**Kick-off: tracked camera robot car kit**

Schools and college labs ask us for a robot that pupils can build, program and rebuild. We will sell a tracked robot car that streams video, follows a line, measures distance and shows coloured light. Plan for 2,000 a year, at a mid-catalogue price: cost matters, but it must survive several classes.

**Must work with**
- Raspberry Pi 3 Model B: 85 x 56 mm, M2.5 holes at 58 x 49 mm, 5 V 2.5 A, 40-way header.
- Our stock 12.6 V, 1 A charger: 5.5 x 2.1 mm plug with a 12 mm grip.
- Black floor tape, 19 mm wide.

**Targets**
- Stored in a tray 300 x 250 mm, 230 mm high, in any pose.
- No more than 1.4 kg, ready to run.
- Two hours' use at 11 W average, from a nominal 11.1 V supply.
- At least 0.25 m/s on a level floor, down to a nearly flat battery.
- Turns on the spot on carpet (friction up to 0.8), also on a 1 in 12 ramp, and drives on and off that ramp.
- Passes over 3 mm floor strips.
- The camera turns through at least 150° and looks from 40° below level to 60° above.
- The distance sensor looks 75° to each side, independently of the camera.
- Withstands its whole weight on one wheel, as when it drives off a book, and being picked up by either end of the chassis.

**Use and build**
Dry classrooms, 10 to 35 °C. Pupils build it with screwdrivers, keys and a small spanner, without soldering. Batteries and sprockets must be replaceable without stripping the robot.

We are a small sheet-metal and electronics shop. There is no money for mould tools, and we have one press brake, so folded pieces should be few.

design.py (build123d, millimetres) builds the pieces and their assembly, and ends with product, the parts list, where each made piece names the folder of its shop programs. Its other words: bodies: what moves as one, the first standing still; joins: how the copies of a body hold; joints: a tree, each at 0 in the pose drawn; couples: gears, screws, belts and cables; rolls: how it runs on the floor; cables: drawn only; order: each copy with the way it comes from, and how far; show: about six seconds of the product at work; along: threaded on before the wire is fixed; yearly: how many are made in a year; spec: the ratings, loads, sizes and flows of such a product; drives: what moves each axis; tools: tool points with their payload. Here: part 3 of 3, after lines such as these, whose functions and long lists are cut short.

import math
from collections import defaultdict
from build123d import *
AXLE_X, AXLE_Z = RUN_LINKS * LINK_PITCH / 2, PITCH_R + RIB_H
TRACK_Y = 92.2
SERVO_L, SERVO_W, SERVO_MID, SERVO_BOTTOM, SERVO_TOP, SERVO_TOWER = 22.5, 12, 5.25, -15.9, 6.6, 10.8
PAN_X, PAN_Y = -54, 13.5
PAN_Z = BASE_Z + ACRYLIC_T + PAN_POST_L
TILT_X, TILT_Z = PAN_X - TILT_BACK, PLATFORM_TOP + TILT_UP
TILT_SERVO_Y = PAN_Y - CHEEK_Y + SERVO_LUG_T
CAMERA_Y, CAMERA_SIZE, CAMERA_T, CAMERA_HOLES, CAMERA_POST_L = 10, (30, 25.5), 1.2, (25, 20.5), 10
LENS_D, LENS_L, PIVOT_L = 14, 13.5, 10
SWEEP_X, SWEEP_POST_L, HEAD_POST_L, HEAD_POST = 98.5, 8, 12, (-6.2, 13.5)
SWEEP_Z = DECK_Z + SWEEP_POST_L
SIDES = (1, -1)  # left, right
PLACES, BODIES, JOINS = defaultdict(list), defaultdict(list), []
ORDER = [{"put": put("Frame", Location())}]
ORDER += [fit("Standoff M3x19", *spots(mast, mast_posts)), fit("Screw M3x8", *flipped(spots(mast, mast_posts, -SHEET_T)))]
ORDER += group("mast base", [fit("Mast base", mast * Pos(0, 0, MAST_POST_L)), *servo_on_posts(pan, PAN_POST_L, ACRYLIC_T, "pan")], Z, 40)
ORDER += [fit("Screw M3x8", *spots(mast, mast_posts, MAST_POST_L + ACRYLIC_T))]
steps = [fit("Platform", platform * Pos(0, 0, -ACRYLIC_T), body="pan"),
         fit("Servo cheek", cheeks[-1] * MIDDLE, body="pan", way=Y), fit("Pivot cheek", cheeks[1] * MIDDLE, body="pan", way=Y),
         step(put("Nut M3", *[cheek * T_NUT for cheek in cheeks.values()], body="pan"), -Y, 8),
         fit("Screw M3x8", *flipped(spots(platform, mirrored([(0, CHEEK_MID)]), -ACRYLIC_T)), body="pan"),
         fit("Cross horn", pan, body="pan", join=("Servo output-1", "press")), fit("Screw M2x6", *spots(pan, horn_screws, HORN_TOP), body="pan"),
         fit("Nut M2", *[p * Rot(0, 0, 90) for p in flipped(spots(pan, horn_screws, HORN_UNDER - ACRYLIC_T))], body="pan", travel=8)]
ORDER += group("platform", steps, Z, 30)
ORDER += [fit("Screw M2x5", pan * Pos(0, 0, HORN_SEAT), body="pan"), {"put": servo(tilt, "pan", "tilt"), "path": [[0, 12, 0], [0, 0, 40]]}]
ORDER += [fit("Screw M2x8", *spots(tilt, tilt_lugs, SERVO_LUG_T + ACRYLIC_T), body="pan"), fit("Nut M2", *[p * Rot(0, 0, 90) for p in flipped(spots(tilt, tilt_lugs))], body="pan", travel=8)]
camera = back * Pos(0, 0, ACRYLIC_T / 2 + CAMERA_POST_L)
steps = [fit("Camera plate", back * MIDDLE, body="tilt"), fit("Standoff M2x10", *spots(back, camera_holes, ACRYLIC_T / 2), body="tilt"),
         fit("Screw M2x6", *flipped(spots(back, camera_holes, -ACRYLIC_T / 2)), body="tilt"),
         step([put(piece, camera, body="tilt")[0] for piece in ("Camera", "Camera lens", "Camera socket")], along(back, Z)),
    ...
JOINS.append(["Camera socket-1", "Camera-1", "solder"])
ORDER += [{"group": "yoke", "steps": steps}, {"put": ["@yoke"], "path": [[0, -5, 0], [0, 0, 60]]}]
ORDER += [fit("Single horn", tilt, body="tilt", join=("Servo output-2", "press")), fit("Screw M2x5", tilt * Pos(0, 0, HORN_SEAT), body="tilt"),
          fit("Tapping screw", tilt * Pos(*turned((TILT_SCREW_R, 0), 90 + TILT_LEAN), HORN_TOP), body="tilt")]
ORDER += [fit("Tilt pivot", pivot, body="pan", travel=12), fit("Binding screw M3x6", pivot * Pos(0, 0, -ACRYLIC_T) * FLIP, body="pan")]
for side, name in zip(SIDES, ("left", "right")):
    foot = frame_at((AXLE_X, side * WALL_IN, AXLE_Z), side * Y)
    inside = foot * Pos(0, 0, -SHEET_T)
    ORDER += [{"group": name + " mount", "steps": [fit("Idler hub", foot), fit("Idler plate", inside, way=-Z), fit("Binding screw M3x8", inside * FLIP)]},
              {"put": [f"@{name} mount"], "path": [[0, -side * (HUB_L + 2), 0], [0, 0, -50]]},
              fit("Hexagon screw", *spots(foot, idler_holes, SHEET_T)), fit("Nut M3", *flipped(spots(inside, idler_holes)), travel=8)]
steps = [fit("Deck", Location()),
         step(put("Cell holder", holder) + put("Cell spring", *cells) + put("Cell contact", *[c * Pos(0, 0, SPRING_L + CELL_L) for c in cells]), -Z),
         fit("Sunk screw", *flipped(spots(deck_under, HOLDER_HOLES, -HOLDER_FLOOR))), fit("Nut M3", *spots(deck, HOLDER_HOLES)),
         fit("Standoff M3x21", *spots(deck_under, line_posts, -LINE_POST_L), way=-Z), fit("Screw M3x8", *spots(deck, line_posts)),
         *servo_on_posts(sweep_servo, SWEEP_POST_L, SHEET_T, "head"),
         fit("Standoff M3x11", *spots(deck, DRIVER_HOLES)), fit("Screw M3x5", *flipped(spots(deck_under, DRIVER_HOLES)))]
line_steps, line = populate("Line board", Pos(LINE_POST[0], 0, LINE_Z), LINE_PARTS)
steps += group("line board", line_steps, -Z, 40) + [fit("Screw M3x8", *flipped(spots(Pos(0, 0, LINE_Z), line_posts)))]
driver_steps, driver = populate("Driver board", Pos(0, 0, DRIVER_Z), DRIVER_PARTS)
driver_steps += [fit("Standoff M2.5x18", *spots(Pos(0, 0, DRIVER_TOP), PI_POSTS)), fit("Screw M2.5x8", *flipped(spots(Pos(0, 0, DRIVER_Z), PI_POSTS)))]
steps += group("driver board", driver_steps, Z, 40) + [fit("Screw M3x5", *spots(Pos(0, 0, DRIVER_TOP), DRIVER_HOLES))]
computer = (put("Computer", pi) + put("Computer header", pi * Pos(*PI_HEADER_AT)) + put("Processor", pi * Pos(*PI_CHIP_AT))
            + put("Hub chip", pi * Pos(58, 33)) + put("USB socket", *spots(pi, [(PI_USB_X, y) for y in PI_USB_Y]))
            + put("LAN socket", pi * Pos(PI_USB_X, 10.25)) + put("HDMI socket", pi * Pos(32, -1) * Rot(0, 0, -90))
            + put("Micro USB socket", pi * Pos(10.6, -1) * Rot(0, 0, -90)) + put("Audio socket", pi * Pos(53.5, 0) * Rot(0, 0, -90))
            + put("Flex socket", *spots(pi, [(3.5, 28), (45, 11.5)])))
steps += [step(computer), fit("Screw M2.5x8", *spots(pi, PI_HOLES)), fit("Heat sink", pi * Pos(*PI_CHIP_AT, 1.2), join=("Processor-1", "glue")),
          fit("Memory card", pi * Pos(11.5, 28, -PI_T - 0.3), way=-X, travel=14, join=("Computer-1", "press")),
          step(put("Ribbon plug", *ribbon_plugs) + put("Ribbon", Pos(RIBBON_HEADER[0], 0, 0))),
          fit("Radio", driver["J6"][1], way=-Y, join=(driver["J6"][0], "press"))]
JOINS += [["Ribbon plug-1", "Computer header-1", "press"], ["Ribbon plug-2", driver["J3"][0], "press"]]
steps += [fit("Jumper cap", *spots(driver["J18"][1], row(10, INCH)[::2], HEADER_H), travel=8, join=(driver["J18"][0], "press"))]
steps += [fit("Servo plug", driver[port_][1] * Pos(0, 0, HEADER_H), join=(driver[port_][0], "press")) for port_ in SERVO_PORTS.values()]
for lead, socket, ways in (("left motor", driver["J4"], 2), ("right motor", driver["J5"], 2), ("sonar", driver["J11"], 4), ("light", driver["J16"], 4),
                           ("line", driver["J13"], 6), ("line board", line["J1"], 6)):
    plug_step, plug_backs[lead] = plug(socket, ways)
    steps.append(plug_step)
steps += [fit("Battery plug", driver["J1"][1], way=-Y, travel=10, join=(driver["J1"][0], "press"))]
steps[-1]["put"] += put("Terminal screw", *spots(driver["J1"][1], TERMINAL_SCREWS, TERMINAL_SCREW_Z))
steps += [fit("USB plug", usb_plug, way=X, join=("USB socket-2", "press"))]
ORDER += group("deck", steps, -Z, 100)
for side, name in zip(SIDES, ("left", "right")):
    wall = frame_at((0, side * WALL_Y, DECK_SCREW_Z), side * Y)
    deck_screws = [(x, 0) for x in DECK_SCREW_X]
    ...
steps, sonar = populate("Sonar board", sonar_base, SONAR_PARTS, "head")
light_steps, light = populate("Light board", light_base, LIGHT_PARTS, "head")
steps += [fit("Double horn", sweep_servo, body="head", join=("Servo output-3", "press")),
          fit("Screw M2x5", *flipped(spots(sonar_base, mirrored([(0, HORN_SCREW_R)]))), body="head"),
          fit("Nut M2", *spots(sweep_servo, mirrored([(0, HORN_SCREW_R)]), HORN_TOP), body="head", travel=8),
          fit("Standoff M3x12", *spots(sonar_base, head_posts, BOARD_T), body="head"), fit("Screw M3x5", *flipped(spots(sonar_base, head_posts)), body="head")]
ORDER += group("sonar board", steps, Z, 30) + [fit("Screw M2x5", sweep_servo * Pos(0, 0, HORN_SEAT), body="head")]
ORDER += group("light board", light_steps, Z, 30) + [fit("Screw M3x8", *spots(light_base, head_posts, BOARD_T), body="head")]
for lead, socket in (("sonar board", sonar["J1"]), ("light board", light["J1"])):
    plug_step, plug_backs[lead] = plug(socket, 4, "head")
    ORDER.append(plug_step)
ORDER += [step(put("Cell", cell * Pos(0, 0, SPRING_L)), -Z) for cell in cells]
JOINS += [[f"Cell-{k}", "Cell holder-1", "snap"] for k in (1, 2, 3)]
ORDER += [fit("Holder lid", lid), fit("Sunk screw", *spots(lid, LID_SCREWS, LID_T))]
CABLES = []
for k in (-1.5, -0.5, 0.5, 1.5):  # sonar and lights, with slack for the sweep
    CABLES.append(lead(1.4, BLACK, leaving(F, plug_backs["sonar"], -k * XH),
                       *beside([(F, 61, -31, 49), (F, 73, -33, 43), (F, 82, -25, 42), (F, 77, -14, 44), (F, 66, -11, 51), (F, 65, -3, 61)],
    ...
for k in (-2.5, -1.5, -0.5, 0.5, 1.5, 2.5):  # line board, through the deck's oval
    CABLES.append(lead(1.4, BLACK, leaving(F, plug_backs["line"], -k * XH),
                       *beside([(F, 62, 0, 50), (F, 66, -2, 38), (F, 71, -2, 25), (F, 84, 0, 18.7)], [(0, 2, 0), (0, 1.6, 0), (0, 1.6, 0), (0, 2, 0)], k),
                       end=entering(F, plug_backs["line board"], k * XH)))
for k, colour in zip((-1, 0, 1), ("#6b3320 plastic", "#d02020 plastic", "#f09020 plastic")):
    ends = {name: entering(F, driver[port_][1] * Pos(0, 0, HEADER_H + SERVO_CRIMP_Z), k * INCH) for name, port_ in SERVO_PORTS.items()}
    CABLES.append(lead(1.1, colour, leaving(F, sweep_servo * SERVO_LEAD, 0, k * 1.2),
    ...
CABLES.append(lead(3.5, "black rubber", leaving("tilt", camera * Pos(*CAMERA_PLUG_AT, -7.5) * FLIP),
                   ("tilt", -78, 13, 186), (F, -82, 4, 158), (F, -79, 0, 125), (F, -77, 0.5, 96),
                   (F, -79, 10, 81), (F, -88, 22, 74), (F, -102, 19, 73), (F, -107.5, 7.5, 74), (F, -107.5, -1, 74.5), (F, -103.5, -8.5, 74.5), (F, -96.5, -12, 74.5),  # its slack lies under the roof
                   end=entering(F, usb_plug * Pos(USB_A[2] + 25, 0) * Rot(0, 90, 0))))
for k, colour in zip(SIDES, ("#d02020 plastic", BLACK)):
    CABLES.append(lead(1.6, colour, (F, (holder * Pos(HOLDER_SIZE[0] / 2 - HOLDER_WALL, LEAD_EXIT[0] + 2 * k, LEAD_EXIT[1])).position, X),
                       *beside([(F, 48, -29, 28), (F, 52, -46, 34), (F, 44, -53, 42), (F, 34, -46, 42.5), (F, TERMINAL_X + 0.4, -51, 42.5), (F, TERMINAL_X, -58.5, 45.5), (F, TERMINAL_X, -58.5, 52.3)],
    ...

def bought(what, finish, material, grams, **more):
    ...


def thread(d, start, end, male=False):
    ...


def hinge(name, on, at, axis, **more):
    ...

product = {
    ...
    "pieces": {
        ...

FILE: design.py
        "Hexagon screw": {"bought": "ISO4017 M3x8", "finish": "nickel"},
        "Sunk screw": {"bought": "ISO10642 M3x8"},
        "Tapping screw": {"bought": "TAPPING 2.2x6.5", "finish": "nickel"},
        **{f"Binding screw M3x{length}": bought(f"wide-head screw M3 x {length}, class 8.8", "nickel", "steel", grams, threads=[thread(3, [0, 0, 0], [0, 0, -length], True)])
           for length, grams in ((6, 0.8), (8, 0.9))},
        "Nut M2": {"bought": "ISO4032 M2"}, "Nut M3": {"bought": "ISO4032 M3"},
        "Washer M4": {"bought": "ISO7089 M4"},
    },
    "bodies": dict(BODIES),
    "joins": JOINS,
    "joints": [
        *[hinge(f"{name} {kind}", "frame", [x, side * TRACK_Y, AXLE_Z], [0, 1, 0])
          for side, name in zip(SIDES, ("left", "right")) for kind, x in (("sprocket", -AXLE_X), ("idler", AXLE_X))],
        hinge("pan", "frame", [PAN_X, PAN_Y, PAN_Z + SERVO_TOWER], [0, 0, 1], range=[-90, 90]),
        hinge("tilt", "pan", [TILT_X, TILT_SERVO_Y - SERVO_TOWER, TILT_Z], [0, 1, 0], range=[-118, 62]),
        hinge("head", "frame", [SWEEP_X, 0, SWEEP_Z + SERVO_TOWER], [0, 0, 1], range=[-90, 90]),
    ],

    "couples": [{"follows": f"{name} idler", "drive": f"{name} sprocket", "between": [f"Idler disc-{2 * k + 1 + n}", f"{disc} sprocket disc-{k + 1}"], "belt": f"Track-{k + 1}"}
                for k, name in enumerate(("left", "right")) for n, disc in enumerate(("Inner", "Outer"))],  # each track runs on both discs of its wheels
    # The sprockets roll on the tracks' lower runs, and only these touch the floor
    "rolls": {"along": [1, 0, 0], "wheels": [["left sprocket", "Outer sprocket disc-1"], ["right sprocket", "Outer sprocket disc-2"]]},
    "drives": [
        *[{"joint": f"{name} sprocket", "by": [f"Gearmotor-{k + 1}", f"Motor shaft-{k + 1}"], "rated": 0.15, "peak": 0.5, "speed": 1020} for k, name in enumerate(("left", "right"))],
        *[{"joint": name, "by": [f"Servo-{k + 1}", f"Servo output-{k + 1}"], "rated": 0.06, "peak": 0.16, "speed": 600} for k, name in enumerate(("pan", "tilt", "head"))],
    ],
    "tools": [{"on": "Camera-1", "at": list((camera * Pos(0, 0, CAMERA_T + LENS_L)).position), "payload_kg": 0}],
    # Rails: 11.1 V (12.6 full) from three cells, 5.2 A with all drives stalled, through the battery lead (1.6 mm, 0.5 mm2), a slow 6.3 A fuse and the power switch,
    #   which is the only stop and cuts all drives. Transistor Q2 blocks reversed cells, and lets the motors' braking current back into them.
    #   5 V 3 A from regulator U2: computer (ribbon), camera (USB lead), radio, buzzer. 5 V 3 A from regulator U3: three servos, 0.7 A each at stall.
    #   3.3 V 0.8 A from regulator U4: battery monitor, sonar, line board. The lights run from three of the computer's pins.
    # Track motors, 1.5 A at stall: bridges U1 and U7 (45 V, 3.6 A, limited to 1.65 A by their shunts), sockets J4 and J5, two wires each.
    #   They have no brake or encoder; the monitor reads the shunts, and rests both when one stays stalled.
    # Servos: sweep J8, tilt J9, pan J10, three wires each; their potentiometers are read inside them.
    # Sonar: J11, four wires. Lights: J16, four wires. Line sensors: J13, six wires; the computer's own pull-ups raise their outputs.
    # Charging: a 12.6 V 1 A charger at J2, through a 1.5 A 24 V resettable fuse, a blocking diode and the switch's off position.
    #   The holder's circuit guards and balances the cells.
    "cables": CABLES,
    "order": ORDER,
    "show": [
        {"move": {"head": 55, "pan": 60, "tilt": -15, "roll": 80}, "seconds": 1.5},
        {"move": {"head": -55, "pan": -60, "tilt": 35, "roll": 140}, "seconds": 2},
        {"light": True, "seconds": 0.5},
        {"move": {"head": 0, "pan": 0, "tilt": 0, "roll": 0}, "seconds": 2},
    ],
    "spec": {"size": [251, 226, 201], "grams": 1138, "volts": 11.1, "watts": 11, "run_hours": 2},
}
